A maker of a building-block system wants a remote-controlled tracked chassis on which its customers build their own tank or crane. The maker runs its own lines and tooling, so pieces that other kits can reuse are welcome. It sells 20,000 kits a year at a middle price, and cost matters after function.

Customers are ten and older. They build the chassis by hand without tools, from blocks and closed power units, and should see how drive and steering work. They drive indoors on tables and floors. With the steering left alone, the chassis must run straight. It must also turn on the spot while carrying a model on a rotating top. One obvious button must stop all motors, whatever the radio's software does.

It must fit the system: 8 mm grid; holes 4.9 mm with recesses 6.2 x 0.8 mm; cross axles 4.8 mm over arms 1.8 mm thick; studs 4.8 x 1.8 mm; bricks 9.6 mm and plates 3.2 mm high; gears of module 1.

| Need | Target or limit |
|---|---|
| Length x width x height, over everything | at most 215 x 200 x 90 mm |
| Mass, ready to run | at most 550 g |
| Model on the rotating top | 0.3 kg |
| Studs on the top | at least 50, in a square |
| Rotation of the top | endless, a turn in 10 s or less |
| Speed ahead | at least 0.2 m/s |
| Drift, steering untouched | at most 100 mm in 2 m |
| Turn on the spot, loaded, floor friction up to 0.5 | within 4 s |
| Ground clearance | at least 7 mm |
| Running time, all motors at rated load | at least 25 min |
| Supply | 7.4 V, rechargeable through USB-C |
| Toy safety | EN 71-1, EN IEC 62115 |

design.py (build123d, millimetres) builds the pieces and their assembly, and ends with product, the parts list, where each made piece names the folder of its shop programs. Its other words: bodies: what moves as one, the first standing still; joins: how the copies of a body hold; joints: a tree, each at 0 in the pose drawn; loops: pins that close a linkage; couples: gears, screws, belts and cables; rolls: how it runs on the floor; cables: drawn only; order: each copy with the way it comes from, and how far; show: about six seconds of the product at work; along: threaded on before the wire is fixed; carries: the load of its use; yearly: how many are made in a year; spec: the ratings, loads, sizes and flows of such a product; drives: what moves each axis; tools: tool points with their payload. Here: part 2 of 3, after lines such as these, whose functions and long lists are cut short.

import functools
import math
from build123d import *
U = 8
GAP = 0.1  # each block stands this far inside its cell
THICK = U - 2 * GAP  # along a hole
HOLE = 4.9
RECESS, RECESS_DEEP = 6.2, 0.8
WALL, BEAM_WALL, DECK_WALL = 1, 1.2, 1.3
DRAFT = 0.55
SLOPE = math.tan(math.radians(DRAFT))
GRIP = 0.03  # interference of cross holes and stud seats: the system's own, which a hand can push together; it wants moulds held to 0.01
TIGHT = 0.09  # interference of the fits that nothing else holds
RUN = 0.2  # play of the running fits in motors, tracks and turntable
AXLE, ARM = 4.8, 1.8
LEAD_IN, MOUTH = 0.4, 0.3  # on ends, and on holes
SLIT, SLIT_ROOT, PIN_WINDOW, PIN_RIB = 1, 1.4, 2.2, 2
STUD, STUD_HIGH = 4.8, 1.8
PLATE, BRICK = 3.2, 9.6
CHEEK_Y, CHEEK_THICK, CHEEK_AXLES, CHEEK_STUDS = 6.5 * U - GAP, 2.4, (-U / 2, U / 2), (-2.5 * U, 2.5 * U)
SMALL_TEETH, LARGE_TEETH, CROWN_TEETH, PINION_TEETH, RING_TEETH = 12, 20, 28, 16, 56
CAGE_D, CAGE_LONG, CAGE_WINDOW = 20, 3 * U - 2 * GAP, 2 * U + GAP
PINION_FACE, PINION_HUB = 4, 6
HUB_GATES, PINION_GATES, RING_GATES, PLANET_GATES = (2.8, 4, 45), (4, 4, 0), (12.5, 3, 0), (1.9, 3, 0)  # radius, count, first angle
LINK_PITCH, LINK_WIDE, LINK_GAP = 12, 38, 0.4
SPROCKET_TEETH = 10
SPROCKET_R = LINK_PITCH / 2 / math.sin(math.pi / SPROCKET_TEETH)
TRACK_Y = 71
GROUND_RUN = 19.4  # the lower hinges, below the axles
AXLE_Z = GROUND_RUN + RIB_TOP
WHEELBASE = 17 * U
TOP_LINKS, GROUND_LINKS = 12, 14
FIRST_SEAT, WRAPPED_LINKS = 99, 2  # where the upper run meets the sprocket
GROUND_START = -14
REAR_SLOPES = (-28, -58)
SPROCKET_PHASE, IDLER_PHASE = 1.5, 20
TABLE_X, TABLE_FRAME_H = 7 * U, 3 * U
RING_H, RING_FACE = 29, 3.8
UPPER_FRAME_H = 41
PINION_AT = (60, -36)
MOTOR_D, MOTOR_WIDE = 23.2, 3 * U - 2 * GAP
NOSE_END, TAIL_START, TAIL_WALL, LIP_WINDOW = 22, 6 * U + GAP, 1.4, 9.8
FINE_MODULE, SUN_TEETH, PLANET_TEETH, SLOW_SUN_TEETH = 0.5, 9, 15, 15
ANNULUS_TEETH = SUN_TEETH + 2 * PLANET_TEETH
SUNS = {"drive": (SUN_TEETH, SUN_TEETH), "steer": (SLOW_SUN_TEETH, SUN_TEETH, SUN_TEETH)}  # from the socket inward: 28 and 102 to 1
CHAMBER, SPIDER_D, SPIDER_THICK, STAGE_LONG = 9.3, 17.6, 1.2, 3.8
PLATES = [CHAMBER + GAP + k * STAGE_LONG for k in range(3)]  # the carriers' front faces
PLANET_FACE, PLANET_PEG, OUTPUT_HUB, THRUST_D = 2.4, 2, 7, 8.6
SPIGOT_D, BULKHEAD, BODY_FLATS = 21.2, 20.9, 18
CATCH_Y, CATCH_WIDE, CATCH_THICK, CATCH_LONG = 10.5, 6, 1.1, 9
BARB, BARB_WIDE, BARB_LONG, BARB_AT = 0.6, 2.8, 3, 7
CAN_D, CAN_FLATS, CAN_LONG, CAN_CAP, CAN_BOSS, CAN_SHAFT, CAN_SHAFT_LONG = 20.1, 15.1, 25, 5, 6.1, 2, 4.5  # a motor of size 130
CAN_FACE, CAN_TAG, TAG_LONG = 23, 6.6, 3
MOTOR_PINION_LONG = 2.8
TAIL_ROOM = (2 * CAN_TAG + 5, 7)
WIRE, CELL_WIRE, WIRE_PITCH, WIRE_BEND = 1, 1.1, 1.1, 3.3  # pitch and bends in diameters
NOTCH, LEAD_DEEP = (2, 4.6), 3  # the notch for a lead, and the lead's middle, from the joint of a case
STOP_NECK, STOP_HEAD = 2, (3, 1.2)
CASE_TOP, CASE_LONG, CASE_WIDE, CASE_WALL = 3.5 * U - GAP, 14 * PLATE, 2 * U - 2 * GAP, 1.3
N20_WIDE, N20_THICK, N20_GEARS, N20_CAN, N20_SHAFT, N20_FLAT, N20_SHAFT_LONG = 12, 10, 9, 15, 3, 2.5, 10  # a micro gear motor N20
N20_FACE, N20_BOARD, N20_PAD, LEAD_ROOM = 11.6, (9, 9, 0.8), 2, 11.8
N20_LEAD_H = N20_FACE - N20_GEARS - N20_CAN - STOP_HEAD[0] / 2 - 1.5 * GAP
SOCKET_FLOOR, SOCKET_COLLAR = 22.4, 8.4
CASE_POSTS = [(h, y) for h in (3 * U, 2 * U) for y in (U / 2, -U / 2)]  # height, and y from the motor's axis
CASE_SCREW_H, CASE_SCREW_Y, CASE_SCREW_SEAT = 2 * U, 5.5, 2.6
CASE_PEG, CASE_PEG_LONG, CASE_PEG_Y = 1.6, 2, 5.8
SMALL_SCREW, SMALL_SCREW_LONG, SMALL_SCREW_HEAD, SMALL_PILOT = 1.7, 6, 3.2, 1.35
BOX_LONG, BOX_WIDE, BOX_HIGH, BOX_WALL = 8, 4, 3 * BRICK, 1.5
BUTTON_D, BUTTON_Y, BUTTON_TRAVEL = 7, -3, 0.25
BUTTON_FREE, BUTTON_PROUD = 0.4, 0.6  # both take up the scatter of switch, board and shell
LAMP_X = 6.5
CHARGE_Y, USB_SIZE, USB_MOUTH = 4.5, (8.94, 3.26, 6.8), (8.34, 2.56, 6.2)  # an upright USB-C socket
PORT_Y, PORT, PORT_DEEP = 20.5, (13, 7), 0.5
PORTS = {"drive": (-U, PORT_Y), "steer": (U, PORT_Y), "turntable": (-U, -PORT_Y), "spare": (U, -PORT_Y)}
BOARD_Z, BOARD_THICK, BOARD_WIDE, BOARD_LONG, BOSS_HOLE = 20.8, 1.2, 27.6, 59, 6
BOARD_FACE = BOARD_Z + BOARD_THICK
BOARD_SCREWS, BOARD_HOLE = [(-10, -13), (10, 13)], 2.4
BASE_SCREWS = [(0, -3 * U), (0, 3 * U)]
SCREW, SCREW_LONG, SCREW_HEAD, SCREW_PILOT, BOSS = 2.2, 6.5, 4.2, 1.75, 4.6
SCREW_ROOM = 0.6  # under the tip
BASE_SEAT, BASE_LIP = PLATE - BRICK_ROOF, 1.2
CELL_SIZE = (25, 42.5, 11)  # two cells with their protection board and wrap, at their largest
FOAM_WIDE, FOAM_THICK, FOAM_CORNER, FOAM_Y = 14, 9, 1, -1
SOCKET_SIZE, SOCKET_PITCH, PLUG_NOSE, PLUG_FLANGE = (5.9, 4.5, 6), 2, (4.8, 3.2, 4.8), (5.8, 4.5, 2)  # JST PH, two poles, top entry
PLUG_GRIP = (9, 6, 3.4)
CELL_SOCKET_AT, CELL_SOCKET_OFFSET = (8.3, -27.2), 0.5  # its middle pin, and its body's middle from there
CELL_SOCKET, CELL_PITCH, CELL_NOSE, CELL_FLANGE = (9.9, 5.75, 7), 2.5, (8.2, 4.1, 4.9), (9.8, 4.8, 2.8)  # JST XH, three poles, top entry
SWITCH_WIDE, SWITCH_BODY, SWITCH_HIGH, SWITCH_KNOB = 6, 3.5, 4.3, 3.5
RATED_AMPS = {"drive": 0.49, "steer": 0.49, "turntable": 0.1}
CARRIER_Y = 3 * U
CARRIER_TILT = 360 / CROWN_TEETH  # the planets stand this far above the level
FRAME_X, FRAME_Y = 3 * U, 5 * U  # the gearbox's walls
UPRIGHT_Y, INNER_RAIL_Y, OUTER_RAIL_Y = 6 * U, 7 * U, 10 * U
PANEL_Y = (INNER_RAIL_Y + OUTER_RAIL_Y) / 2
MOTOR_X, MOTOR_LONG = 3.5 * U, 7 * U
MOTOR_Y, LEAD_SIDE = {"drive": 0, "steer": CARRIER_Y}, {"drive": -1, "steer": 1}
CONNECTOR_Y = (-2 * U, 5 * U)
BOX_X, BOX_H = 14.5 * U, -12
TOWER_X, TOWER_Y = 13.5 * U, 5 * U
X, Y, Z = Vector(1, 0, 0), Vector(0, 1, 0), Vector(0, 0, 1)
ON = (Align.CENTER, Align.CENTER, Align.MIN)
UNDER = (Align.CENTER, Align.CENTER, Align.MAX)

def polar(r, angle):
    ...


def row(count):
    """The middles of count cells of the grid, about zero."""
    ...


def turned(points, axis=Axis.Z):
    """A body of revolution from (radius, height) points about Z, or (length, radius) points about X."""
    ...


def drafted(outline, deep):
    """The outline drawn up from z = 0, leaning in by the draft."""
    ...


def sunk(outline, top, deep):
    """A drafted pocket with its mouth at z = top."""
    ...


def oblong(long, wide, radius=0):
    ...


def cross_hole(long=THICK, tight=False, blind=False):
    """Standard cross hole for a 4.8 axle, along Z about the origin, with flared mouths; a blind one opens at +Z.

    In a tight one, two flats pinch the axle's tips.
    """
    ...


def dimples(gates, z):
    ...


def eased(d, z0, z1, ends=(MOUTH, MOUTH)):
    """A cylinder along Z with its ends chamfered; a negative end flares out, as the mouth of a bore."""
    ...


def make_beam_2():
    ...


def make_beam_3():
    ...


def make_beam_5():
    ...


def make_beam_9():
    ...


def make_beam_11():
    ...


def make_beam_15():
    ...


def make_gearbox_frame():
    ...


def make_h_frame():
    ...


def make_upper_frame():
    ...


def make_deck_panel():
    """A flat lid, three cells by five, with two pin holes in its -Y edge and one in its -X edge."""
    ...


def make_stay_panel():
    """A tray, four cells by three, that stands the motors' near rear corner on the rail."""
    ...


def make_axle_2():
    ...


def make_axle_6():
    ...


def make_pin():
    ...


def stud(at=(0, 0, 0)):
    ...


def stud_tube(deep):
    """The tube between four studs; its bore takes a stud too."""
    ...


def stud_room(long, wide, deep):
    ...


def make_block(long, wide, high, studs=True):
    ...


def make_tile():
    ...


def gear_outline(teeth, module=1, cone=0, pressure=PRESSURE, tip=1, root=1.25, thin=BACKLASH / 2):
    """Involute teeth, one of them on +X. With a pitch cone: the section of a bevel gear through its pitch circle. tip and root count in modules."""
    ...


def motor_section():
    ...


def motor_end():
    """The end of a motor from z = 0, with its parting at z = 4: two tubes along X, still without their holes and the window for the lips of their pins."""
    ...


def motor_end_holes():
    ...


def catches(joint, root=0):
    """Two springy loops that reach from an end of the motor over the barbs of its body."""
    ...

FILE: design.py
def catch_grooves(out=2):
    """What the body's top and underside give up for the four catches; a barb stands in each groove."""
    floor, crest = CATCH_Y - GAP / 2, CATCH_Y + GAP + BARB
    with BuildPart() as grooves:
        for joint, way in ((NOSE_END, 1), (TAIL_START, -1)):
            start, back = joint - way * (NOSE_END - BULKHEAD), joint + way * (BARB_AT - GAP / 2)
            with BuildSketch(Plane.YZ):
                with Locations((floor, (start + joint + way * (CATCH_LONG + RUN)) / 2)):
                    Rectangle(out, NOSE_END - BULKHEAD + CATCH_LONG + RUN, align=(Align.MIN, Align.CENTER))
            extrude(amount=(CATCH_WIDE + RUN) / 2, both=True)
            with BuildSketch(Plane.YZ):
                Polygon((floor, back - way * BARB_LONG), (crest, back - way * 0.6), (crest, back), (floor, back), align=None)
            extrude(amount=BARB_WIDE / 2, both=True, mode=Mode.SUBTRACT)
        mirror(about=Plane.XZ)
    return grooves.part


def can_room(less=0):
    with BuildSketch() as outline:
        Circle(CAN_D / 2 + 0.35 - less)
        Rectangle(2 * CAN_D, BODY_FLATS + 0.5 - 2 * less, mode=Mode.INTERSECT)
    return outline.sketch


def make_motor_body():
    with BuildPart() as body:
        add(sunk(motor_section(), TAIL_START, TAIL_START - NOSE_END))
        add(turned([(0, BULKHEAD), (SPIGOT_D / 2 - MOUTH, BULKHEAD), (SPIGOT_D / 2, BULKHEAD + MOUTH), (SPIGOT_D / 2 + GAP / 2, NOSE_END), (0, NOSE_END)]))
        add(sunk(can_room(), TAIL_START, TAIL_START - CAN_FACE), mode=Mode.SUBTRACT)
        add(eased(CAN_BOSS + GAP, BULKHEAD, CAN_FACE, (0, -MOUTH)), mode=Mode.SUBTRACT)
        with Locations(*[(0, s * (CAN_FLATS / 2 + 1), CAN_FACE) for s in (1, -1)]):
            add(drafted(oblong(1.6, 2), 9))  # ribs that key the can by its flats
        add(catch_grooves(), mode=Mode.SUBTRACT)
    return body.part


def lead_notch(long):
    """Along X about the origin, and open at z = 0: the lead stop slides in with its wires already soldered, and the other half of the case shuts it in."""
    return drafted(oblong(long, NOTCH[0]), NOTCH[1])


def make_motor_tail():
    """Drawn from its rear face; the lead leaves at +X."""
    joint = MOTOR_LONG - TAIL_START
    with BuildPart() as tail:
        add(motor_end())
        with Locations((0, 0, U / 2)):
            add(drafted(motor_section(), joint - U / 2))
        with BuildSketch(Plane.XY.offset(joint)):
            add(can_room(GAP))
            Rectangle(CAN_D + 2, CAN_FLATS + 0.2, mode=Mode.SUBTRACT)
            Rectangle(U + 3, CAN_D + 2, mode=Mode.INTERSECT)
        extrude(amount=2.5)  # lugs that centre it in the body
        add(catches(joint))
        add(motor_end_holes(), mode=Mode.SUBTRACT)
        add(sunk(oblong(*TAIL_ROOM, 1), joint, joint - TAIL_WALL), mode=Mode.SUBTRACT)
        with Locations(Location((MOTOR_WIDE / 2, 0, joint), (180, 0, 0))):
            add(lead_notch(U), mode=Mode.SUBTRACT)
    return tail.part


def orbit(sun):
    return (sun + ANNULUS_TEETH) * FINE_MODULE / 4


def spider(z, sun):
    """A planet carrier's plate from z, with the three pegs for the planets round that sun."""
    with BuildPart() as plate:
        with Locations((0, 0, z)):
            Cylinder(SPIDER_D / 2, SPIDER_THICK, align=ON)
        with PolarLocations(orbit(sun), 3):
            add(eased(PLANET_PEG, z, z + STAGE_LONG - GAP, (0, MOUTH)))
    return plate.part


def fine_gear(teeth, tip, root, z0, z1, ends=(MOUTH, MOUTH)):
    """Its teeth are chamfered at the ends that slide into mesh."""
    with BuildPart() as gear:
        extrude(Pos(0, 0, z0) * gear_outline(teeth, FINE_MODULE, tip=tip, root=root, thin=0.08), z1 - z0)
        add(eased((teeth + 2 * tip) * FINE_MODULE + GAP, z0, z1, ends), mode=Mode.INTERSECT)
    return gear.part


def sun_gear(teeth, z0, z1):
    return fine_gear(teeth, 0.9, 1.1, z0, z1, (LEAD_IN, 0))


def make_output_carrier(motor="drive"):
    """Its shoulder bears on the floor of the nose; in the drive motor it reaches across the room of the third stage."""
    hub, plate, shoulder = (OUTPUT_HUB - RUN) / 2, PLATES[-len(SUNS[motor])], PLATES[0]
    with BuildPart() as carrier:
        add(spider(plate, SUNS[motor][0]))
        add(turned([(0, 2 * GAP), (hub - MOUTH, 2 * GAP), (hub, 2 * GAP + MOUTH), (hub + CHAMBER * SLOPE, shoulder), (THRUST_D / 2, shoulder),
                    (THRUST_D / 2 + GAP, plate + GAP), (0, plate + GAP)]))
        with Locations(Location((0, 0, U / 2 + GAP / 2), (180, 0, 0))):
            add(cross_hole(THICK - GAP, blind=True), mode=Mode.SUBTRACT)
        add(eased(PLANET_PEG + RUN, CHAMBER - 0.4, plate + SPIDER_THICK, (0, -MOUTH)), mode=Mode.SUBTRACT)
    return carrier.part


def make_slow_carrier():
    return make_output_carrier("steer")


def make_sun_carrier(teeth=SUN_TEETH, plate=PLATES[2]):
    """Its pilot runs in the carrier before it, and its own bore takes the pilot of the one behind."""
    sun = plate - PLANET_FACE - GAP
    with BuildPart() as carrier:
        add(spider(plate, SUN_TEETH))
        add(sun_gear(teeth, sun, plate))
        add(eased(PLANET_PEG, sun - 1.6, sun, (MOUTH, 0)))
        add(eased(PLANET_PEG + RUN, plate - 0.6, plate + SPIDER_THICK, (0, -MOUTH)), mode=Mode.SUBTRACT)
    return carrier.part


def make_slow_sun_carrier():
    return make_sun_carrier(SLOW_SUN_TEETH, PLATES[1])


def make_planet(teeth=PLANET_TEETH):
    with BuildPart() as planet:
        add(fine_gear(teeth, 0.8, 1.15, 0, PLANET_FACE))
        add(eased(PLANET_PEG + RUN, 0, PLANET_FACE, (-MOUTH, -MOUTH)), mode=Mode.SUBTRACT)
        add(dimples(PLANET_GATES, PLANET_FACE), mode=Mode.SUBTRACT)
    return planet.part


def make_small_planet():
    return make_planet((ANNULUS_TEETH - SLOW_SUN_TEETH) // 2)


def make_motor_pinion():
    """It is pressed on against a flat anvil, until the shaft's end is flush with its face at z = 0."""
    with BuildPart() as pinion:
        add(sun_gear(SUN_TEETH, 0, MOTOR_PINION_LONG))
        add(eased(CAN_SHAFT - TIGHT, 0, MOTOR_PINION_LONG, (0, -MOUTH)), mode=Mode.SUBTRACT)
    return pinion.part


def make_can_motor():
    """Its face lies on z = 0, and the can runs toward +Z."""
    with BuildPart() as motor:
        for less, start, long in ((0, 0, CAN_LONG - CAN_CAP), (1, CAN_LONG - CAN_CAP, CAN_CAP)):
            with BuildSketch(Plane.XY.offset(start)):
                Circle((CAN_D - less) / 2)
                Rectangle(CAN_D + 1, CAN_FLATS - less, mode=Mode.INTERSECT)
            extrude(amount=long)
        with Locations((0, 0, -1.6)):
            Cylinder(CAN_BOSS / 2, CAN_LONG + 3.1, align=ON)
            Cylinder(CAN_SHAFT / 2 + 0.02, 6, align=ON, mode=Mode.SUBTRACT)
        with Locations((CAN_TAG, 0, CAN_LONG), (-CAN_TAG, 0, CAN_LONG)):
            Box(0.4, 2, TAG_LONG, align=ON)
    return motor.part


def make_can_shaft():
    with BuildPart() as shaft:
        with Locations((0, 0, -CAN_SHAFT_LONG)):
            Cylinder(CAN_SHAFT / 2, CAN_SHAFT_LONG + 4.3, align=ON)
        chamfer(shaft.edges().group_by(Axis.Z)[0], 0.2)
    return shaft.part


def make_lead_stop():
    """Moulded on a twin lead, which runs along X. Its neck fills the notch, and its head, at -X, keeps a pull off the solder joints."""
    with BuildPart() as stop:
        with Locations((STOP_NECK / 2 - GAP, 0)):
            add(drafted(oblong(STOP_NECK + 2 * GAP, NOTCH[0] + GRIP), NOTCH[1]))
        Box(STOP_HEAD[1], STOP_HEAD[0], NOTCH[1], align=(Align.MAX, Align.CENTER, Align.MIN))
        with Locations(*[(0, 0, LEAD_DEEP + s * WIRE_PITCH * WIRE / 2) for s in (1, -1)]):
            Cylinder(WIRE / 2, U, rotation=(0, 90, 0), mode=Mode.SUBTRACT)
    return stop.part


# Turntable motor


def case_half(pegs):
    """Half of the upright case. X is the height above the axles, and the motor's axis lies in the parting, z = 0."""
    foot, back = CASE_TOP - CASE_LONG, N20_FACE - N20_GEARS - N20_CAN
    with BuildPart() as half:
        with Locations((CASE_TOP - CASE_LONG / 2, 0, 0)):
            add(drafted(oblong(CASE_LONG, CASE_WIDE), CASE_WIDE / 2))
        for x0, x1, wide, deep in ((foot + CASE_WALL, back - GAP, LEAD_ROOM, NOTCH[1] + GAP), (back - GAP, N20_FACE, N20_WIDE + 0.12, N20_THICK / 2 + 0.02),
                                   (N20_FACE + CASE_WALL, CASE_SCREW_H - 2.4, SOCKET_COLLAR + 0.6, N20_THICK / 2),
                                   (CASE_SCREW_H + 2.4, CASE_TOP - CASE_WALL, SOCKET_COLLAR + 0.6, N20_THICK / 2)):
            with Locations(((x0 + x1) / 2, 0, 0)):
                add(drafted(oblong(x1 - x0 + 0.12, wide), deep), mode=Mode.SUBTRACT)
        with Locations((CASE_SCREW_H, 0, 0)):
            Cylinder(OUTPUT_HUB / 2 + RUN, 5, rotation=(0, 90, 0), mode=Mode.SUBTRACT)  # the bridge that holds the screws
        with Locations((N20_FACE, 0, 0)):
            Cylinder(2.1, 3, rotation=(0, 90, 0), mode=Mode.SUBTRACT)
        with Locations((CASE_TOP, 0, 0)):
            Cylinder((OUTPUT_HUB + RUN) / 2, 4, rotation=(0, 90, 0), mode=Mode.SUBTRACT)
        with Locations((SOCKET_FLOOR, CASE_PEG_Y, 0), (SOCKET_FLOOR, -CASE_PEG_Y, 0)):
            if pegs:
                add(eased(CASE_PEG, -CASE_PEG_LONG, 0, (MOUTH, 0)))
            else:
                Cylinder((CASE_PEG + RUN) / 2, CASE_PEG_LONG + 2 * RUN, align=ON, mode=Mode.SUBTRACT)
    return half.part


def make_case_front():
    """Its face is the underside of a brick."""
    with BuildPart() as half:
        add(case_half(pegs=True))
        with Locations(Location((CASE_TOP + GAP - 2.5 * U, 0, CASE_WIDE / 2), (180, 0, 0))):
            add(stud_room(5, 2, STUD_HIGH), mode=Mode.SUBTRACT)
            with GridLocations(U, U, 4, 1):
                add(stud_tube(STUD_HIGH))
        with Locations((CASE_SCREW_H, CASE_SCREW_Y), (CASE_SCREW_H, -CASE_SCREW_Y)):
            shank, head = SMALL_SCREW / 2 + GAP, SMALL_SCREW_HEAD / 2 + GAP
            add(turned([(0, 0), (shank, 0), (shank, CASE_SCREW_SEAT), (head, CASE_SCREW_SEAT), (head + 0.06, U), (0, U)]), mode=Mode.SUBTRACT)
    return half.part


def make_case_back():
    """Two split posts press into the H-frame's ear, and two into the beam under it.

    These end in studs for the tile, which laps the ear and so locks the case on.
    """
    face = CASE_WIDE / 2
    with BuildPart() as half:
        add(case_half(pegs=False))
        for h, y in CASE_POSTS:
            narrowest = RECESS_DEEP if h == TABLE_FRAME_H else THICK / 2  # where its hole grips it
            root = (HOLE + TIGHT) / 2 + narrowest * SLOPE
            tip, end = root - (THICK - LEAD_IN) * SLOPE, THICK + GAP + STUD_HIGH
            nose = [(tip - LEAD_IN, THICK), (1.2, THICK)] if h == TABLE_FRAME_H else [(STUD / 2, THICK), (STUD / 2, end - MOUTH), (STUD / 2 - MOUTH, end), (1.2, end)]
            with Locations((h, y, face)):
                add(turned([(0, 0), (root, 0), (tip, THICK - LEAD_IN), *nose, (1.1, 1), (0, 1)]))
        with Locations(*[(h, y, face + THICK) for h, y in CASE_POSTS if h == TABLE_FRAME_H]):
            add(sunk(oblong(U - 1, SLIT + RUN), 0, THICK - 2.5), mode=Mode.SUBTRACT)
        with Locations((CASE_SCREW_H, CASE_SCREW_Y), (CASE_SCREW_H, -CASE_SCREW_Y)):
            Cylinder(SMALL_PILOT / 2, SMALL_SCREW_LONG - CASE_SCREW_SEAT + SCREW_ROOM, align=ON, mode=Mode.SUBTRACT)
        with Locations(Location((N20_LEAD_H, -face, 0), 90)):
            add(lead_notch(U), mode=Mode.SUBTRACT)
    return half.part


def make_axle_socket():
    """Slips on the gear motor's D shaft and takes a cross axle; its collar keeps it in the case. z is the height above the axles."""
    foot, collar, r = N20_FACE + CASE_WALL + GAP, CASE_TOP - CASE_WALL - RUN, OUTPUT_HUB / 2
    with BuildPart() as hub:
        add(turned([(0, foot), (r - (collar - foot) * SLOPE, foot), (r, collar - WALL), (SOCKET_COLLAR / 2, collar - WALL), (SOCKET_COLLAR / 2, collar),
                    (r, collar), (r, CASE_TOP), (0, CASE_TOP)]))
        with Locations((0, 0, (SOCKET_FLOOR + CASE_TOP) / 2)):
            add(cross_hole(CASE_TOP - SOCKET_FLOOR, tight=True, blind=True), mode=Mode.SUBTRACT)
        with BuildSketch(Plane.XY.offset(foot)):
            Circle((N20_SHAFT + GAP) / 2)
            with Locations((0, N20_FLAT - (N20_SHAFT - GAP) / 2)):
                Rectangle(N20_SHAFT, N20_SHAFT, align=(Align.CENTER, Align.MIN), mode=Mode.SUBTRACT)
        extrude(amount=N20_FACE + N20_SHAFT_LONG + RUN - foot, mode=Mode.SUBTRACT)
    return hub.part


def make_gear_motor():
    end = -N20_GEARS - N20_CAN
    with BuildPart() as motor:
        Box(N20_WIDE, N20_THICK, 1.5, align=UNDER)  # front plate
        with Locations((0, 0, 1 - N20_GEARS)):
            Box(N20_WIDE, N20_THICK, 1, align=UNDER)
        with Locations((N20_WIDE / 2 - 1.1, 1.1 - N20_THICK / 2, -0.5), (1.1 - N20_WIDE / 2, N20_THICK / 2 - 1.1, -0.5)):
            Cylinder(1, N20_GEARS - 1, align=UNDER)  # posts between the plates
        with Locations((-1.8, -1.8, 0.8 - N20_GEARS)):
            Cylinder(2.9, 3.2, align=ON)  # a middle gear
        Cylinder(2, 0.8, align=ON)
        Cylinder(N20_SHAFT / 2 + 0.03, 4, mode=Mode.SUBTRACT)
        with Locations((-4.5, 0, 0), (4.5, 0, 0)):
            Cylinder(0.8, 4, mode=Mode.SUBTRACT)
        with BuildSketch(Plane.XY.offset(-N20_GEARS)):
            Circle(N20_WIDE / 2)
            Rectangle(N20_WIDE + 1, N20_THICK, mode=Mode.INTERSECT)
        extrude(amount=-N20_CAN)
        with Locations((0, 0, end)):
            Cylinder(2.5, 1, align=UNDER)
        with Locations((0, 0, end - 0.3)):
            Box(*N20_BOARD, align=UNDER)  # the end board, with the pads for the lead
        with Locations((0, 2.5, end - 0.3 - N20_BOARD[2])):
            Box(3.2, 1.6, 1, align=UNDER)  # its thermistor
    return motor.part


def make_gear_motor_shaft():
    with BuildPart() as shaft:
        with Locations((0, 0, -4.5)):
            Cylinder(N20_SHAFT / 2, N20_SHAFT_LONG + 4.5, align=ON)
        with Locations((0, N20_FLAT - N20_SHAFT / 2, 1)):
            Box(N20_SHAFT, N20_SHAFT, N20_SHAFT_LONG, align=(Align.CENTER, Align.MIN, Align.MIN), mode=Mode.SUBTRACT)
        with BuildSketch(Plane.XY.offset(-4.5)):
            Circle(3.3)
            with PolarLocations(3.5, 22):
                Rectangle(0.9, 0.5)  # teeth of the last gear
        extrude(amount=2.8)
    return shaft.part


# Battery box


def screw_boss(foot, top):
    return turned([(0, foot), (BOSS / 2, foot), (BOSS / 2 + (top - foot) * SLOPE, top), (0, top)])


def screw_pilot(foot, head):
    """The hole in a boss that begins at z = foot, for a screw whose head bears at z = head."""
    floor = head + SCREW_LONG + SCREW_ROOM
    return turned([(0, foot), (SCREW_PILOT / 2 + 0.03, foot), (SCREW_PILOT / 2 - 0.03, floor), (0, floor)])


def make_box_shell():
    long, wide, roof = BOX_LONG * U - 2 * GAP, BOX_WIDE * U - 2 * GAP, BOX_HIGH - BOX_WALL
    with BuildPart() as shell:
        with Locations((0, 0, PLATE)):
            add(drafted(oblong(wide, long), BOX_HIGH - PLATE))
            add(drafted(oblong(wide - 2 * BOX_WALL, long - 2 * BOX_WALL), roof - PLATE), mode=Mode.SUBTRACT)
        add([stud((x, y, BOX_HIGH)) for x in row(4) for y in row(4) if max(abs(x), abs(y)) > U])
        for screws, foot, head in ((BASE_SCREWS, PLATE, BASE_SEAT), (BOARD_SCREWS, BOARD_FACE, BOARD_Z)):
            with Locations(*screws):
                add(screw_boss(foot, roof))
                add(screw_pilot(foot, head), mode=Mode.SUBTRACT)
        with BuildSketch(Plane.XY.offset(BOX_HIGH)):
            with Locations(*PORTS.values()):
                Rectangle(*PORT)
                Rectangle(PORT[0] - 4, PORT[1] - 4.4, mode=Mode.SUBTRACT)
        extrude(amount=-PORT_DEEP, mode=Mode.SUBTRACT)
        with BuildSketch(Plane.XY.offset(BOX_HIGH)):
            with Locations((0, BUTTON_Y)):
                Circle(BUTTON_D / 2 + 0.15)
            with Locations((LAMP_X, BUTTON_Y), (-LAMP_X, BUTTON_Y)):
                Rectangle(1.2, 3.6)
            with Locations((0, CHARGE_Y)):
                SlotOverall(USB_SIZE[0] + 2 * MOUTH, USB_SIZE[1] + 2 * MOUTH)
            with Locations(*PORTS.values()):
                Rectangle(SOCKET_SIZE[0] + 2 * MOUTH, SOCKET_SIZE[1] + 2 * MOUTH)
        extrude(amount=-BOX_WALL, mode=Mode.SUBTRACT)
        with Locations((0, BUTTON_Y, roof)):
            Cylinder(BUTTON_D / 2 + 1.1, BUTTON_FREE, align=ON, mode=Mode.SUBTRACT)
    return shell.part


def make_box_base():
    long, wide = BOX_LONG * U - 2 * GAP, BOX_WIDE * U - 2 * GAP
    with BuildPart() as base:
        add(make_block(BOX_WIDE, BOX_LONG, PLATE, studs=False))
        with BuildSketch(Plane.XY.offset(PLATE)):
            Rectangle(wide - 2 * BOX_WALL - 0.15, long - 2 * BOX_WALL - 0.15)
            Rectangle(wide - 2 * BOX_WALL - 2.6, long - 2 * BOX_WALL - 2.6, mode=Mode.SUBTRACT)
        extrude(amount=BASE_LIP, taper=DRAFT)  # the lip that locates the shell
        with Locations(*BASE_SCREWS):  # the heads lie in two of the tubes
            Cylinder(SCREW / 2 + GAP, PLATE, align=ON, mode=Mode.SUBTRACT)
    return base.part


def make_button():
    """z = 0 rests on the switch."""
    high = BOX_HIGH - BOARD_FACE - SWITCH_HIGH
    flange, top = high - BOX_WALL, high + BUTTON_PROUD
    with BuildPart() as button:
        add(turned([(0, 0), (BUTTON_D / 2 + 0.8, 0), (BUTTON_D / 2 + 0.8, flange), (BUTTON_D / 2, flange), (BUTTON_D / 2, top - 0.3),
                    (BUTTON_D / 2 - 0.3, top), (0, top)]))
    return button.part


def make_board():
    with BuildPart() as board:
        with BuildSketch():
            Rectangle(BOARD_WIDE, BOARD_LONG)
            with Locations(*BASE_SCREWS):
                Circle(BOSS_HOLE / 2, mode=Mode.SUBTRACT)
            with Locations(*BOARD_SCREWS):
                Circle(BOARD_HOLE / 2, mode=Mode.SUBTRACT)
        extrude(amount=BOARD_THICK)
    return board.part


def make_cell():
    with BuildPart() as cell:
        Box(*CELL_SIZE, align=ON)
        fillet(cell.edges().filter_by(Axis.Y), 1.5)
    return cell.part


def make_foam_pad():
    """Squeezed by a quarter between the board and the cells, it keeps them from rattling."""
    with BuildPart() as pad:
        extrude(oblong(FOAM_WIDE, FOAM_WIDE, FOAM_CORNER), FOAM_THICK)
    return pad.part


def plug_nose(size, less=0):
    """It hangs under z = 0; a rib keys it."""
    long, wide, deep = size
    with BuildPart() as nose:
        Box(long - less, wide - less, deep, align=UNDER)
        with Locations((0, wide / 2)):
            Box(1.4, 0.7, deep, align=UNDER)
    return nose.part


def make_socket(size=SOCKET_SIZE, nose=PLUG_NOSE):
    """Its mouth is at z = 0, and it stands on the board below."""
    with BuildPart() as socket:
        Box(*size, align=UNDER)
        add(plug_nose(nose, GRIP), mode=Mode.SUBTRACT)
    return socket.part


def make_cell_socket():
    return make_socket(CELL_SOCKET, CELL_NOSE)


def make_plug():
    with BuildPart() as plug:
        add(plug_nose(PLUG_NOSE))
        Box(*PLUG_FLANGE, align=ON)
        with Locations((0, 0, PLUG_FLANGE[2])):
            Box(*PLUG_GRIP, align=ON)
        fillet(plug.edges().group_by(Axis.Z)[-1], 0.8)
    return plug.part


def make_cell_plug():
    with BuildPart() as plug:
        add(plug_nose(CELL_NOSE))
        Box(*CELL_FLANGE, align=ON)
    return plug.part


def make_charge_socket():
    """USB Type-C, standing on z = 0."""
    with BuildPart() as socket:
        with BuildSketch():
            SlotOverall(*USB_SIZE[:2])
        extrude(amount=USB_SIZE[2])
        with BuildSketch(Plane.XY.offset(USB_SIZE[2])):
            SlotOverall(*USB_MOUTH[:2])
        extrude(amount=-USB_MOUTH[2], mode=Mode.SUBTRACT)
        Box(6.7, 0.7, USB_SIZE[2] - 1.7, align=ON)  # tongue
    return socket.part


def make_switch():
    with BuildPart() as body:
        Box(SWITCH_WIDE, SWITCH_WIDE, SWITCH_BODY, align=ON)
        with GridLocations(SWITCH_WIDE + 1.4, 4.5, 2, 2):
            Box(1.6, 0.7, 0.3, align=ON)
        with Locations((0, 0, SWITCH_BODY)):
            Cylinder(SWITCH_KNOB / 2 + 0.1, 2.6, mode=Mode.SUBTRACT)
    return body.part


def make_switch_knob():
    with BuildPart() as knob:
        with Locations((0, 0, SWITCH_HIGH)):
            Cylinder(SWITCH_KNOB / 2, SWITCH_HIGH - SWITCH_BODY + 0.8, align=UNDER)
    return knob.part


def make_screw():
    with BuildPart() as screw:
        add(turned([(0, -SCREW_LONG), (0.2, -SCREW_LONG), (SCREW / 2, 1.76 - SCREW_LONG), (SCREW / 2, 0), (SCREW_HEAD / 2, 0),
                    (SCREW_HEAD / 2, 1.06), (1.4, 1.83), (0, 1.83)]))
    return screw.part


def make_small_screw():
    r, head = SMALL_SCREW / 2, SMALL_SCREW_HEAD / 2
    return turned([(0, -SMALL_SCREW_LONG), (0.15, -SMALL_SCREW_LONG), (r, 1.36 - SMALL_SCREW_LONG), (r, 0), (head, 0), (head, 0.82), (1.1, 1.41), (0, 1.41)])


# The build: every copy with its place, its body, what it is joined to, and its step

PLACES, BODIES, JOINS, JOINTS, COUPLES, LOOPS = {}, {"hull": []}, [], [], [], []
SIDES = {"far": 1, "near": -1}


def point(x, y, h):
    return Vector(x, y, AXLE_Z + h)


def at(x, y, h, z=Z, x_dir=X):
    return Plane(point(x, y, h), x_dir=x_dir, z_dir=z).location


def along(x, y, h, way, z=None):
    """The place of a pin or axle whose +X points that way."""
    return at(x, y, h, z or (X if abs(way.Z) > 0.5 else Z), way)


def round_y(angle):
    """The direction that rises by that angle from +X."""
    x, z = polar(1, angle)
    return Vector(x, 0, z)


def round_x(angle):
    return Vector(0, *polar(1, angle))


def put(piece, place, body="hull", **joins):
    PLACES.setdefault(piece, []).append(place)
    name = f"{piece}-{len(PLACES[piece])}"
    BODIES.setdefault(body, []).append(name)
    for how, others in joins.items():
        join(name, others, how)
    return name


def join(names, others, how):
    JOINS.extend([a, b, how] for a in listed(names) for b in listed(others))


def listed(names):
    return [names] if isinstance(names, str) else list(names)


class Steps(list):
    def fit(self, names, way=None, travel=26, **more):
        self.append({"put": listed(names), **({"from": way, "travel": travel} if way else {}), **more})
        return names

    def fit_group(self, name, steps, way=None, travel=26):
        self.append({"group": name, "steps": steps})
        self.fit("@" + name, way, travel)


def hinge(name, where, axis, on="hull"):
    JOINTS.append({"name": name, "type": "hinge", "on": on, "moves": name, "at": where, "axis": axis})


def couple(follows, drive, ratio, follower, driver):
    COUPLES.append({"follows": follows, "drive": drive, "ratio": ratio, "between": [follower, driver]})


MIDDLE_PHASE = 2 * CARRIER_TILT - SPROCKET_PHASE
INPUT_PHASE = {"drive": MIDDLE_PHASE * LARGE_TEETH / SMALL_TEETH + 180 / SMALL_TEETH, "steer": 180 / LARGE_TEETH}


def build_differential(side, s):
    """The three bevel gears go through the window together; the peg then holds the planet."""
    steps, gears, y, out, window = Steps(), Steps(), s * CARRIER_Y, round_y(CARRIER_TILT), round_y(CARRIER_TILT + 90)
    carrier = steps.fit(put("Differential carrier", at(0, y, 0, s * Y, out), f"{side} carrier"))
    spin = polar(1, CARRIER_TILT - MIDDLE_PHASE - 180 / SMALL_TEETH)
    planet = gears.fit(put("Planet bevel", Pos(out * U) * at(0, y, 0, -out, s * Y * spin[0] + window * spin[1]), f"{side} planet"))
    inner = gears.fit(put("Small bevel", at(0, y - s * U, 0, s * Y, round_y(MIDDLE_PHASE)), f"{side} side gear"), -s * Y)
    outer = gears.fit(put("Small bevel", at(0, y + s * U, 0, -s * Y, round_y(SPROCKET_PHASE)), f"{side} output gear"), s * Y)
    steps.fit_group(f"{side} bevel gears", gears, window)
    steps.fit(put("Planet peg", Pos(out * CAGE_D / 2) * at(0, y, 0, -out, Y), f"{side} carrier", press=carrier), out)
    hinge(f"{side} carrier", point(0, y, 0), Y)
    hinge(f"{side} side gear", point(0, y - s * (U - 2), 0), Y, on=f"{side} carrier")
    hinge(f"{side} planet", point(0, y, 0) + out * (U - 2), out, on=f"{side} carrier")
    hinge(f"{side} output gear", point(0, y + s * (U - 2), 0), Y, on=f"{side} carrier")
    hinge(f"{side} sprocket", point(0, s * UPRIGHT_Y, 0), Y)
    for axle, gear, t, phase in (("middle axle", f"{side} side gear", -s, MIDDLE_PHASE), (f"{side} sprocket", f"{side} output gear", s, SPROCKET_PHASE)):
        key = point(0, y + t * (U - 2), 0) + round_y(phase) * (AXLE - ARM) / 2  # the cross axle keys the gear
        LOOPS.append({"between": [axle, gear], "at": key, "axis": Y})
    couple(f"{side} planet", f"{side} side gear", s, planet, inner)
    couple(f"{side} output gear", f"{side} planet", -s, outer, planet)
    return steps, {"carrier": carrier}


def build_axle_set(frames):
    """The middle axle in its yoke, with the drive shaft, both differentials and the idler of the front gears."""
    order, parts, spin = Steps(), {}, round_x(INPUT_PHASE["drive"])
    yoke = order.fit(put("Bearing yoke", at(0, 0, 0)))
    parts["drive pins"] = order.fit([put("Long pin", along(FRAME_X - U / 2, y, 0, X), snap=yoke) for y in (U, -U)], X)
    order.fit([put("Double eye pin", along(FRAME_X, y, 0, Z, X), snap=[*frames, pin]) for y, pin in zip((U, -U), parts["drive pins"])], X)
    bevel = order.fit(put("Small bevel", at(1.5 * U, 0, 0, -X, spin), "drive"), Z)
    parts["drive axle"] = order.fit(put("Axle 4", along(FRAME_X - U / 2, 0, 0, X, spin), "drive", press=bevel), X)
    hinge("drive", point(FRAME_X - U, 0, 0), X)

    axle = order.fit(put("Axle 5", along(0, 0, 0, Y, round_y(MIDDLE_PHASE)), "middle axle"), Y)
    large_bevel = order.fit(put("Large bevel", at(0, U, 0, -Y, round_y(MIDDLE_PHASE)), "middle axle", press=axle), Y)
    for y in (U + 2, 2 - U, -U - 2):
        order.fit(put("Half bush", at(0, y, 0, Y, round_y(MIDDLE_PHASE)), "middle axle", press=axle), Y * math.copysign(1, y))
    hinge("middle axle", point(0, 0, 0), Y)
    couple("middle axle", "drive", -SMALL_TEETH / LARGE_TEETH, large_bevel, bevel)
    pins = order.fit([put("Blue axle pin", along(-U / 2, 0, h, -X), press=yoke) for h in (U, -U)], -X)
    order.fit(put("Black beam 3", at(-U, 0, 0, X, Z), snap=pins), -X)
    for side, s in SIDES.items():
        steps, parts[side] = build_differential(side, s)
        order.fit_group(f"{side} differential", steps, s * Y)

    steps = Steps()
    holder = steps.fit(put("Cross connector", at(-FRAME_X, 0, 0, X, Y)))
    steps.fit([put("Blue axle pin", along(-FRAME_X, y, -U / 2, -Z), press=holder, snap=frames[0]) for y in (U, -U)], -Z)
    pin = steps.fit(put("Long axle pin", along(U / 2 - FRAME_X, 0, 0, -X), "front idler", snap=holder), X)
    parts["idler"] = steps.fit(put("Double bevel 28", at(U - FRAME_X, 0, 0, X, Y), "front idler", press=pin), X)
    hinge("front idler", point(-FRAME_X, 0, 0), X)
    order.fit_group("front idler", steps, -X)
    return order, parts

def build_gearbox(order):
    """Everything is pinned into the lower frame, four pins at a time at most, and the upper frame closes it."""
    frames = [put("Gearbox frame", at(0, 0, h, Z, Y)) for h in (-U, U)]
    axle_set, parts = build_axle_set(frames)
    order.fit(frames[0])

    # A bearing for each sprocket axle, close behind the crown
    for side, s in SIDES.items():
        steps = Steps()
        bearing = steps.fit(put("Cross connector", at(0, s * FRAME_Y, 0, Y, X)))
        steps.fit([put("Blue axle pin", along(x, s * FRAME_Y, -U / 2, -Z), press=bearing, snap=frames[0]) for x in (U, -U)], -Z)
        order.fit_group(f"{side} bearing", steps, Z)

    # The four corner blocks, each with a gear for a crown
    spin, gears = round_x(INPUT_PHASE["steer"]), {}
    for side, s in SIDES.items():
        for wall, t in (("front", -1), ("rear", 1)):
            steps, body = Steps(), f"{side} {wall} gear"
            block = steps.fit(put("Pin block", at(t * FRAME_X, s * (FRAME_Y - U), 0, X, Z), snap=frames))
            if wall == "front":
                parts[side]["eye"] = steps.fit(put("Eye pin", along(U - FRAME_X, s * FRAME_Y, 0, -X, Y), snap=block), X)
            if body == "far rear gear":
                body = "steer"
                pin = parts["steer axle"] = steps.fit(put("Axle 3", along(FRAME_X, CARRIER_Y, 0, X, spin), body), X)
            else:
                pin = steps.fit(put("Yellow axle pin", along(t * (FRAME_X - U / 2), s * CARRIER_Y, 0, t * X, spin), body, snap=block), -t * X)
            if body == "near rear gear":
                parts["deck pin"] = steps.fit(put("Pin", along(FRAME_X + U / 2, -FRAME_Y, 0, X), snap=block), X)
            gears[body] = steps.fit(put("Double bevel 20", at(t * (FRAME_X - U), s * CARRIER_Y, 0, X, spin), body, press=pin), -t * X)
            hinge(body, point(t * FRAME_X, s * CARRIER_Y, 0), X)
            order.fit_group(f"{side} {wall} corner", steps, Z)
    crown, spur, idler = LARGE_TEETH / CROWN_TEETH, CROWN_TEETH / LARGE_TEETH, parts["idler"]
    couple("far carrier", "steer", -crown, parts["far"]["carrier"], gears["steer"])
    couple("far front gear", "far carrier", spur, gears["far front gear"], parts["far"]["carrier"])
    couple("front idler", "far front gear", -crown, idler, gears["far front gear"])
    couple("near front gear", "front idler", -spur, gears["near front gear"], idler)
    couple("near carrier", "near front gear", -crown, parts["near"]["carrier"], gears["near front gear"])
    couple("near rear gear", "near carrier", spur, gears["near rear gear"], parts["near"]["carrier"])

    order.fit_group("axle set", axle_set, Z, 30)  # the loose corner gears roll into mesh as it comes down
    order.fit(frames[1], Z)
    deck = order.fit(put("Deck panel", at(FRAME_X + 2 * U, U - FRAME_Y, 0), snap=parts["deck pin"]), X)
    parts["far"]["pins"] = []
    parts["near"]["pins"] = order.fit([put("Pin", along(x * U, -UPRIGHT_Y - U / 2, 0, Y), snap=deck) for x in (4, 5)], -Y)

    for side, s in SIDES.items():
        parts[side]["axle"] = order.fit(put("Axle 7", along(0, s * INNER_RAIL_Y, 0, Y, round_y(SPROCKET_PHASE)), f"{side} sprocket"), s * Y, 60)
        for x in (0, 2 * U):
            pins = order.fit([put("Pin", along(x, s * (FRAME_Y + U / 2), h, Y), snap=frame) for h, frame in zip((-U, U), frames)], s * Y)
            parts[side]["upright"] = order.fit(put("Black beam 3", at(x, s * UPRIGHT_Y, 0, Y, Z), snap=pins), s * Y, 45)
    return parts


def build_motor(name, axle):
    """A can motor and its planetary stages in a case of three mouldings that snap together.

    Pegs and teeth get a PAO grease for plastics as each stage goes in, 0.1 g a motor: the output stage's acetal planets run on acetal pegs.
    """
    steps, y, angle, suns, out = Steps(), MOTOR_Y[name], INPUT_PHASE[name], SUNS[name], LEAD_SIDE[name] * Y

    def seat(z=0, spin=0, radius=0, arm=0):
        return Pos(round_x(arm) * radius) * at(MOTOR_X + z, y, 0, X, round_x(spin))

    nose = steps.fit(put("Motor nose", seat()))
    steps.fit(put("Slow carrier" if suns[0] == SLOW_SUN_TEETH else "Output carrier", seat(0, angle), name, press=axle), X)
    carrier = name
    for stage, (teeth, plate) in enumerate(zip(suns, PLATES[-len(suns):])):
        slow, last, planets = teeth == SLOW_SUN_TEETH, plate == PLATES[-1], []
        sun, rolling, ratio = f"{name} rotor" if last else f"{name} sun {stage + 1}", 2 * ANNULUS_TEETH / (ANNULUS_TEETH - teeth), 1 + ANNULUS_TEETH / teeth
        for k in range(3):
            body, place = f"{name} planet {3 * stage + k + 1}", seat(plate + SPIDER_THICK + GAP, angle * (1 - rolling), orbit(teeth), angle + 120 * k)
            planets.append(put("Small planet" if slow else "Planet", place, body))
            hinge(body, place.position + X * PLANET_FACE / 2, X, on=carrier)
            couple(body, carrier, -rolling, planets[k], nose)
        steps.fit(planets, X)
        angle = angle * ratio + slow * 180 / teeth
        if last:
            gear = put("Motor pinion", seat(CAN_FACE - CAN_SHAFT_LONG, angle), sun)
            hinge(sun, point(MOTOR_X + CAN_FACE, y, 0), X)
        else:
            gear = steps.fit(put("Slow sun carrier" if slow else "Sun carrier", seat(0, angle), sun), X)
            hinge(sun, point(MOTOR_X + plate + SPIDER_THICK / 2, y, 0), X)
        couple(sun, carrier, ratio, gear, planets[0])
        carrier = sun
    can, shaft = put("Can motor", seat(CAN_FACE)), put("Can shaft", seat(CAN_FACE), f"{name} rotor", press=gear)
    rotor = Steps()
    rotor.fit([can, shaft])
    rotor.fit(gear, -X)
    body = steps.fit(put("Motor body", seat(), snap=nose), X)
    steps.fit_group(f"{name} can", rotor, X, 40)
    # The lead is soldered to the can in the open; its stop then lies on the body's rim, and the tail's notch slides over it
    steps.fit(put("Lead stop", Pos(out * (TAIL_ROOM[0] - GAP) / 2) * at(MOTOR_X + TAIL_START, y, 0, X, out)), X)
    tail = steps.fit(put("Motor tail", at(MOTOR_X + MOTOR_LONG, y, 0, -X, out), snap=body), X)
    return steps, {"ends": [nose, tail], "by": [can, shaft]}


def build_motors(order, gearbox):
    steps, motors, ends = Steps(), {}, (MOTOR_X + U / 2, MOTOR_X + MOTOR_LONG - U / 2)
    for name in MOTOR_Y:
        unit, motors[name] = build_motor(name, gearbox[f"{name} axle"])
        steps.fit_group(f"{name} motor", unit, Y if name == "steer" else None)
        if name == "drive":
            pins = [[put("Pin", along(x, CARRIER_Y / 2, h, Y), snap=end) for h in (U, -U)] for x, end in zip(ends, motors[name]["ends"])]
            steps.fit(pins[0] + pins[1], Y)
    for pair, end in zip(pins, motors["steer"]["ends"]):
        join(pair, end, "snap")
    join(gearbox["drive pins"], motors["drive"]["ends"][0], "snap")
    motors["connectors"], motors["stays"] = [], {}
    for name, y, s in zip(MOTOR_Y, CONNECTOR_Y, (-1, 1)):
        for x, end in zip(ends, motors[name]["ends"]):
            stay = x == ends[1]  # both rear corners stand on the rails
            pin = steps.fit(put("Long pin" if stay else "Pin", along(x, y - s * U / 2, U, s * Y), snap=end), s * Y)
            motors["connectors"].append(steps.fit(put("Upright connector", at(x, y, 2 * U, Y, Z), snap=pin), s * Y))
            if stay:
                low = steps.fit(put("Long pin", along(x, y - s * U / 2, -U, s * Y), snap=end), s * Y)
                steps.fit(put("Sleeve", at(x, y, -U, Y), snap=low), s * Y)
                piece, place = ("Black beam 3", at(x, UPRIGHT_Y, 0, Y, Z)) if s > 0 else ("Stay panel", at(x, y - 2.5 * U, 0, X, Y))
                motors["stays"][s] = steps.fit(put(piece, place, snap=[pin, low]), s * Y)
    pin = steps.fit(put("Blue pin", along(ends[0], CONNECTOR_Y[1] - U / 2, 2 * U, Y), snap=motors["connectors"][2]), -Y, 10)
    steps.fit(put("Sleeve", at(ends[0], CONNECTOR_Y[1] - U, 2 * U, Y), snap=pin), -Y, 10)
    order.fit_group("motors", steps, X, 30)
    return motors


PINION_WAY = math.degrees(math.atan2(PINION_AT[1], PINION_AT[0] - TABLE_X))
PINION_PHASE = PINION_WAY + 180 + 180 / PINION_TEETH + (PINION_WAY % (360 / RING_TEETH)) * RING_TEETH / PINION_TEETH


def build_turntable(order, motors):
    steps, unit, (x, y) = Steps(), Steps(), PINION_AT
    frame = steps.fit(put("H-frame", at(TABLE_X, 0, TABLE_FRAME_H, Z, Y)))
    base = steps.fit(put("Turntable base", at(TABLE_X, 0, RING_H, -Z)), Z)
    ring = steps.fit(put("Turntable ring", at(TABLE_X, 0, RING_H), "turntable", snap=base), Z)
    hinge("turntable", point(TABLE_X, 0, RING_H + 2), Z)

    spin = Vector(*polar(1, PINION_PHASE))
    back = unit.fit(put("Case back", at(x, y, 0, X, Z), press=frame))
    inner = Steps()
    can, shaft = inner.fit([put("Gear motor", at(x, y, N20_FACE, Z, Y)), put("Gear motor shaft", at(x, y, N20_FACE, Z, spin), "pinion")])
    socket = inner.fit(put("Axle socket", at(x, y, 0, Z, spin), "pinion"), Z)
    unit.fit_group("gear motor", inner, -X)
    unit.fit(put("Lead stop", at(x, y + (LEAD_ROOM - GAP) / 2, N20_LEAD_H, X, Y)), -X)
    unit.fit(put("Case front", at(x, y, 0, -X, Z)), -X)
    unit.fit([put("Small screw", at(x - CASE_SCREW_SEAT, y + s * CASE_SCREW_Y, CASE_SCREW_H, -X, Y)) for s in (1, -1)], -X)
    steps.append({"group": "turntable motor", "steps": unit})
    steps.fit("@turntable motor", path=[-X * U, -Y * 20])
    for dx, s in ((-U, -1), (-U, 1), (U, 1)):
        steps.fit(put("Bush pin", along(TABLE_X + dx, s * 3.5 * U, TABLE_FRAME_H, -s * Y), snap=[frame, base]), s * Y)
    steps.fit(put("Beam 2", at(x + 1.5 * U, y, 2 * U, X, Y), press=back), X)
    steps.fit(put("Black tile", at(x + 2 * U - GAP, y, 2.5 * U, X, Y), press=back), X)
    axle = steps.fit(put("Red axle 2", along(x, y, SOCKET_FLOOR + U - GAP, Z, spin), "pinion", press=socket), Z)
    pinion = steps.fit(put("Pinion", at(x, y, CASE_TOP + GAP + PINION_HUB / 2, Z, spin), "pinion", press=axle), Z)
    hinge("pinion", point(x, y, CASE_TOP - 1), Z)
    couple("pinion", "turntable", -RING_TEETH / PINION_TEETH, pinion, ring)
    order.fit_group("turntable", steps, Z, 40)
    for connector, (y, t) in zip(motors["connectors"], [(y, t) for y in CONNECTOR_Y for t in (-1, 1)]):
        order.fit(put("Blue axle 2", along(TABLE_X + t * 2.5 * U, y, TABLE_FRAME_H, X), press=connector), t * X)
    return ring, [can, shaft]


def build_platform(order, ring):
    frame = order.fit(put("Upper frame", at(TABLE_X, 0, UPPER_FRAME_H, Z, Y), "turntable"), Z)
    for s in (-1, 1):
        pin = put("Bush pin", along(TABLE_X + s * U, s * (1.5 * U + GAP), UPPER_FRAME_H, s * Y), "turntable", press=ring, snap=frame)
        order.fit(pin, path=[-s * Y * (2 * U), Z * 20])
    top = UPPER_FRAME_H + THICK / 2
    studs = order.fit([put("Half pin", along(TABLE_X + dx, y, top, -Z), "turntable", snap=frame) for dx in (2 * U, -2 * U) for y in (3 * U, -3 * U)], Z)
    return order.fit(put("Platform", at(TABLE_X, 0, top), "turntable", press=studs), Z)


def inside(x=0, y=0, z=0, up=Z):
    """A place in the battery box."""
    return at(BOX_X + x, y, BOX_H + z, up)


def build_battery_box():
    """The pack's lead is long enough to be plugged in while the base still lies beside the shell."""
    steps, card, floor, (x, y) = Steps(), Steps(), Steps(), CELL_SOCKET_AT
    steps.fit(put("Box shell", inside()))
    steps.fit(put("Button", inside(0, BUTTON_Y, BOARD_FACE + SWITCH_HIGH), "button"), -Z, 30)
    board = card.fit(put("Board", inside(z=BOARD_Z)))
    switch = card.fit([put("Switch", inside(0, BUTTON_Y, BOARD_FACE), solder=board), put("Switch knob", inside(0, BUTTON_Y, BOARD_FACE), "button")], Z)
    sockets = card.fit([put("Socket", inside(*port, BOARD_FACE + SOCKET_SIZE[2]), solder=board) for port in PORTS.values()], Z)
    card.fit(put("Charge socket", inside(0, CHARGE_Y, BOARD_FACE), solder=board), Z)
    mouth = inside(x, y + CELL_SOCKET_OFFSET, BOARD_Z - CELL_SOCKET[2], -Z)
    cell_socket = card.fit(put("Cell socket", mouth, solder=board), -Z)
    steps.fit_group("board", card, -Z, 30)
    steps.fit([put("Screw", inside(x, y, BOARD_Z, -Z)) for x, y in BOARD_SCREWS], -Z, 30)
    steps.fit(put("Foam pad", inside(0, FOAM_Y, BOARD_Z, -Z), glue=board), -Z, 30)
    steps.fit(put("Cell plug", mouth, press=cell_socket), -Z, 30)
    base = floor.fit(put("Box base", inside()))
    floor.fit(put("Cell", inside(z=PLATE)), Z)
    steps.fit_group("cells", floor, -Z)
    steps.fit([put("Screw", inside(x, y, BASE_SEAT, -Z)) for x, y in BASE_SCREWS], -Z)
    guide = inside(0, BUTTON_Y, BOX_HIGH - 1).position
    JOINTS.append({"name": "button", "type": "slide", "on": "hull", "moves": "button", "at": guide, "axis": -Z,
                   "range": [0, BUTTON_TRAVEL], "holds_by": switch})
    return steps, base, dict(zip(PORTS, sockets))


def build_rear(order):
    steps, bricks = Steps(), {}
    plate = steps.fit(put("Base plate", at(TOWER_X, 0, BOX_H - PLATE)))
    box, base, sockets = build_battery_box()
    steps.fit_group("battery box", box, Z)
    join(base, plate, "press")
    for side, s in SIDES.items():
        h, below = BOX_H, plate
        for piece, high in (("Plate", PLATE), ("Plate", PLATE), ("Axle brick", BRICK), ("Brick", BRICK), ("Plate", PLATE)):
            below = steps.fit(put(piece, at(TOWER_X, s * TOWER_Y, h, Z, s * X), press=below), Z, 35)
            h += high
            if piece == "Axle brick":
                bricks[side] = below
        steps.fit([put("Tile", at(TOWER_X + dx, s * TOWER_Y, h), press=below) for dx in (-2 * U, 2 * U)], Z)
        steps.fit(put("Tile", at(TOWER_X, s * TOWER_Y, h), press=below), Z)
    order.fit_group("rear", steps, X, 60)
    return plate, bricks, sockets


def build_side(order, side, s, gearbox, plate, brick, stay):
    out, sprocket, idler = s * Y, f"{side} sprocket", f"{side} idler"

    def flat(piece, x, y, **joins):
        return put(piece, at(x, s * y, 0, Y), **joins)

    def pin(piece, x, y, way, *snaps):
        return put(piece, along(x, s * y, 0, way * out), snap=snaps)

    def wheel(x, body, phase, axle, panel=None):
        def keyed(piece, y):
            return put(piece, at(x, s * y, 0, out, round_y(phase)), body, press=axle)

        for y in (INNER_RAIL_Y + 6, INNER_RAIL_Y + 10):
            order.fit(keyed("Half bush", y), out)
        hub = keyed("Sprocket", TRACK_Y)
        if panel:  # the teeth run in the panel's relief, so that both slide on together
            pair = Steps()
            pair.fit(panel)
            pair.fit(hub, -X)
            order.fit_group(f"{body} and panel", pair, out)
        else:
            order.fit(hub, out)
        order.fit(keyed("Half bush", OUTER_RAIL_Y - 6), out)
        return hub

    inner, outer = INNER_RAIL_Y + U / 2, OUTER_RAIL_Y - U / 2  # the faces between the rails
    pins = order.fit([pin("Long pin", -2 * U, FRAME_Y + U / 2, 1, gearbox["eye"]), pin("Pin", 2 * U, inner - U, 1, gearbox["upright"])], out)
    order.fit(flat("Sleeve", -2 * U, UPRIGHT_Y, press=pins[0]), out)
    stay_pin = order.fit(pin("Long pin", 10 * U, inner - U, 1, stay), out)
    studs = order.fit([put("Half pin", along(TOWER_X + dx, s * (inner - U), 0, out), press=plate) for dx in CHEEK_STUDS], out)
    # One rail runs from the gearbox through both panels, and so bridges the joint between the outer beams
    rail = order.fit(flat("Beam 15", 5 * U, INNER_RAIL_Y, snap=[*pins, *gearbox["pins"], studs[0]], press=stay_pin), out, 40)
    order.fit(flat("Beam 5", WHEELBASE - 2 * U, INNER_RAIL_Y, snap=studs[1]), out)
    front_pins = order.fit([pin("Pin", x * U, inner, 1, rail) for x in (3, 6)], out)
    rear_pins = order.fit([pin("Pin", x * U, inner, 1, rail) for x in (9, 12)], out)
    tie = order.fit(pin("Long pin", 8 * U, inner, 1, rail), out)
    panels = [put("Side panel", at(x * U, s * PANEL_Y, 0), snap=pins) for x, pins in ((4.5, front_pins), (10.5, [*rear_pins, stay_pin]))]
    drive_wheel = wheel(0, sprocket, SPROCKET_PHASE, gearbox["axle"], panels[0])
    order.fit(panels[1], out)
    ties = [order.fit(flat("Black beam 2", 7.5 * U, y, **{how: tie}), out) for y, how in ((inner + U / 2, "press"), (outer - U / 2, "snap"))]
    order.fit(flat("Black beam 2", TOWER_X, inner + U / 2), out)
    spacer = order.fit(put("Bush", along(TOWER_X - U / 2, s * (outer - U / 2), 0, Y)), out)  # the idler's teeth leave no room for one on the rear axle
    axle = order.fit(put("Axle 4", along(WHEELBASE, s * PANEL_Y, 0, Y, round_y(IDLER_PHASE)), idler), out, 40)
    idler_wheel = wheel(WHEELBASE, idler, IDLER_PHASE, axle)
    hinge(idler, point(WHEELBASE, s * OUTER_RAIL_Y, 0), Y)
    front_pins = order.fit([pin("Pin", 4 * U, outer, 1, panels[0]), pin("Long pin", 5 * U, outer, -1, panels[0]),
                            pin("Long pin", 7 * U, outer, -1, ties[0])], out)
    join(front_pins[2], ties[1], "press")
    rear_pins = order.fit([pin("Pin", 9 * U, outer, 1, panels[1]), pin("Long pin", 11 * U, outer, -1, panels[1])], out)
    order.fit([flat("Beam 11", 3 * U, OUTER_RAIL_Y, snap=front_pins), flat("Beam 9", 13 * U, OUTER_RAIL_Y, snap=rear_pins)], out)
    axles = order.fit([put(piece, along(TOWER_X + dx, s * (TOWER_Y + 3 * U), 0, Y), press=[plate, brick])
                       for piece, dx in zip(("Black axle 6", "Red axle 6"), CHEEK_AXLES)], out, 50)
    join(axles[0], spacer, "press")
    order.fit(put("Cam plate", at(TOWER_X - U / 2, s * (OUTER_RAIL_Y + 6), 0, -Y), press=axles), out)
    return drive_wheel, idler_wheel


def track_hinges():
    """The hinges of one track as (x, h), rearward along the top. The slack lies ahead of the sprocket's foot and behind the idler."""
    def elbow(a, b):
        half = (b - a) / 2
        return a + half + Vector(-half.Y, half.X).normalized() * math.sqrt(LINK_PITCH**2 - half.length**2)

    hinges = [Vector(*polar(SPROCKET_R, FIRST_SEAT + k * 360 / SPROCKET_TEETH)) for k in range(WRAPPED_LINKS, -1, -1)]
    for slope in (0,) * TOP_LINKS + REAR_SLOPES:
        hinges.append(hinges[-1] + Vector(*polar(LINK_PITCH, slope)))
    ground = [Vector(GROUND_START + k * LINK_PITCH, -GROUND_RUN) for k in range(GROUND_LINKS, -1, -1)]
    return [*hinges, elbow(hinges[-1], ground[0]), *ground, elbow(ground[-1], hinges[0])]


def build_track(order, side, s, wheels):
    hinges, links = track_hinges(), []
    for a, b in zip(hinges, hinges[1:] + hinges[:1]):
        middle, way = (a + b) / 2, (b - a).normalized()
        links.append(put("Track link", at(middle.X, s * TRACK_Y, middle.Y, Vector(-way.Y, 0, way.X), Vector(way.X, 0, way.Y))))
    for link, following in zip(links, links[1:] + links[:1]):  # the clips open toward the wheels, square to the track's pull
        join(link, following, "snap")
    for link, place in list(zip(links, PLACES["Track link"][-len(links):]))[::-1]:
        order.fit(link, Plane(place).z_dir, 10)
    for link in links:
        COUPLES.append({"follows": f"{side} idler", "drive": f"{side} sprocket", "between": list(wheels)[::-1], "belt": link})


def lead(*corners, d=WIRE, finish="black rubber"):
    """A wire that runs straight between corners (x, y, h) and is bent round each."""
    points = [point(*corner) for corner in corners]
    ways = [(b - a).normalized() for a, b in zip(points, points[1:])]
    through = [(points[0], ways[0])]
    for corner, a, b in zip(points[1:], ways, ways[1:]):
        reach = WIRE_BEND * d * math.tan(math.radians(a.get_angle(b)) / 2)
        through += [(corner - a * reach, a), (corner + b * reach, b)]
    return {"d": d, "finish": finish, "through": [["hull", *pair] for pair in [*through, (points[-1], ways[-1])]]}


def twin(corners, starts):
    """The two wires of a motor's lead, side by side along the corners. They begin at their own starts, and at first lie apart along X."""
    points = [Vector(corner) for corner in corners]
    ways, across = [(b - a).normalized() for a, b in zip(points, points[1:])], [X]
    for a, b in zip(ways, ways[1:]):
        across.append(across[-1] - (a + b) * across[-1].dot(b) / (1 + a.dot(b)))
    mitres = [X, *[(m + n) / (1 + m.dot(n)) for m, n in zip(across, across[1:])], across[-1]]
    return [lead(*start, *[tuple(corner + mitre * (s * WIRE_PITCH * WIRE / 2)) for corner, mitre in zip(points, mitres)][1:])
            for s, start in zip((-1, 1), starts)]


def build_leads():
    """Each motor's lead has its slack in the gap before the box, and arches over to its port."""
    top = BOX_H + BOARD_FACE + SOCKET_SIZE[2] + PLUG_FLANGE[2] + PLUG_GRIP[2]
    arch, gap, apart = top + 4.6, BOX_X - 3.5 * U, WIRE_PITCH * WIRE / 2
    x, tags, (px, py) = MOTOR_X + TAIL_START + LEAD_DEEP, MOTOR_X + CAN_FACE + CAN_LONG + TAG_LONG, PINION_AT
    near, far, low = CONNECTOR_Y[0], CONNECTOR_Y[1], -2.6
    ways = {
        "drive": [(x, 0, 0), (x, near, 0), (gap, near, 0), (gap, -U, -5), (gap, PORT_Y, -5), (gap, PORT_Y, arch)],
        "steer": [(x, CARRIER_Y, 0), (x, far, 0), (x - U, far, 0), (x - U, far, 2 * U), (x - U, 3.5 * U, 2 * U), (gap, 3.5 * U, 2 * U), (gap, 3.5 * U, 0),
                  (gap + U, 3.5 * U, 0), (gap + U, 3.5 * U, arch), (BOX_X, 3.5 * U, arch)],
        "turntable": [(px + LEAD_DEEP, py, N20_LEAD_H), (px + LEAD_DEEP, near - 2, N20_LEAD_H), (px + LEAD_DEEP, near - 2, low), (gap + U, near - 2, low),
                      (gap + U, near - 2, arch)],
    }
    starts = {name: [[(x - apart, y + s * (CAN_TAG + 0.2), 0)], [(tags, y - s * (CAN_TAG - 0.2), 0), (x + apart, y - s * 3, 0)]]
              for (name, y), s in zip(MOTOR_Y.items(), LEAD_SIDE.values())}
    starts["turntable"] = [[(px + LEAD_DEEP + s * apart, py - s * N20_PAD, N20_LEAD_H)] for s in (-1, 1)]
    leads = []
    for name, corners in ways.items():
        u, v = PORTS[name]
        leads += twin([*corners, (BOX_X + u, v, arch), (BOX_X + u, v, top)], starts[name])
    side, end, (u, v) = BOX_X - CELL_SIZE[0] / 2 - 0.6, CELL_SIZE[1] / 2, CELL_SOCKET_AT
    for k, colour in enumerate(("black", "white", "red")):  # minus, the tap between the cells, plus
        h, pin = BOX_H + PLATE + BASE_LIP + 0.65 + k * 1.15, BOX_X + u + (1 - k) * CELL_PITCH
        leads.append(lead((side + 7.5, end, h), (side + 7.5, end + 4, h), (side, end + 4, h), (side, v, h), (pin, v, h),
                          (pin, v, BOX_H + BOARD_Z - CELL_SOCKET[2] - CELL_FLANGE[2]), d=CELL_WIRE, finish=f"{colour} rubber"))
    return leads


def build():
    order = Steps()
    gearbox = build_gearbox(order)
    motors = build_motors(order, gearbox)
    ring, table_motor = build_turntable(order, motors)
    plate, bricks, sockets = build_rear(order)
    wheels = {side: build_side(order, side, s, gearbox[side], plate, bricks[side], motors["stays"][s]) for side, s in SIDES.items()}
    for side, s in SIDES.items():
        build_track(order, side, s, wheels[side])
    platform = build_platform(order, ring)
    # The plugs on the motors' leads go into the ports last
    order.fit([put("Plug", inside(*PORTS[name], BOARD_FACE + SOCKET_SIZE[2]), press=sockets[name]) for name in RATED_AMPS], Z, 10)
    return order, motors, table_motor, wheels, platform


ORDER, MOTORS, TABLE_MOTOR, WHEELS, PLATFORM = build()


def copies(piece, shape):
    return [place * shape for place in PLACES[piece]]


if __name__ == "__main__":
    axle_2, axle_6, beam_2, pin, tile = make_axle_2(), make_axle_6(), make_beam_2(), make_pin(), make_tile()
    assembly = Compound(children=[
        *copies("Gearbox frame", make_gearbox_frame()),  # Gearbox frame
        *copies("H-frame", make_h_frame()),  # H-frame
        *copies("Upper frame", make_upper_frame()),  # Upper frame
        *copies("Beam 15", make_beam_15()),  # Beam 15
        *copies("Beam 11", make_beam_11()),  # Beam 11
        *copies("Beam 9", make_beam_9()),  # Beam 9
        *copies("Beam 5", make_beam_5()),  # Beam 5
        *copies("Black beam 3", make_beam_3()),  # Black beam 3
        *copies("Deck panel", make_deck_panel()),  # Deck panel
        *copies("Stay panel", make_stay_panel()),  # Stay panel
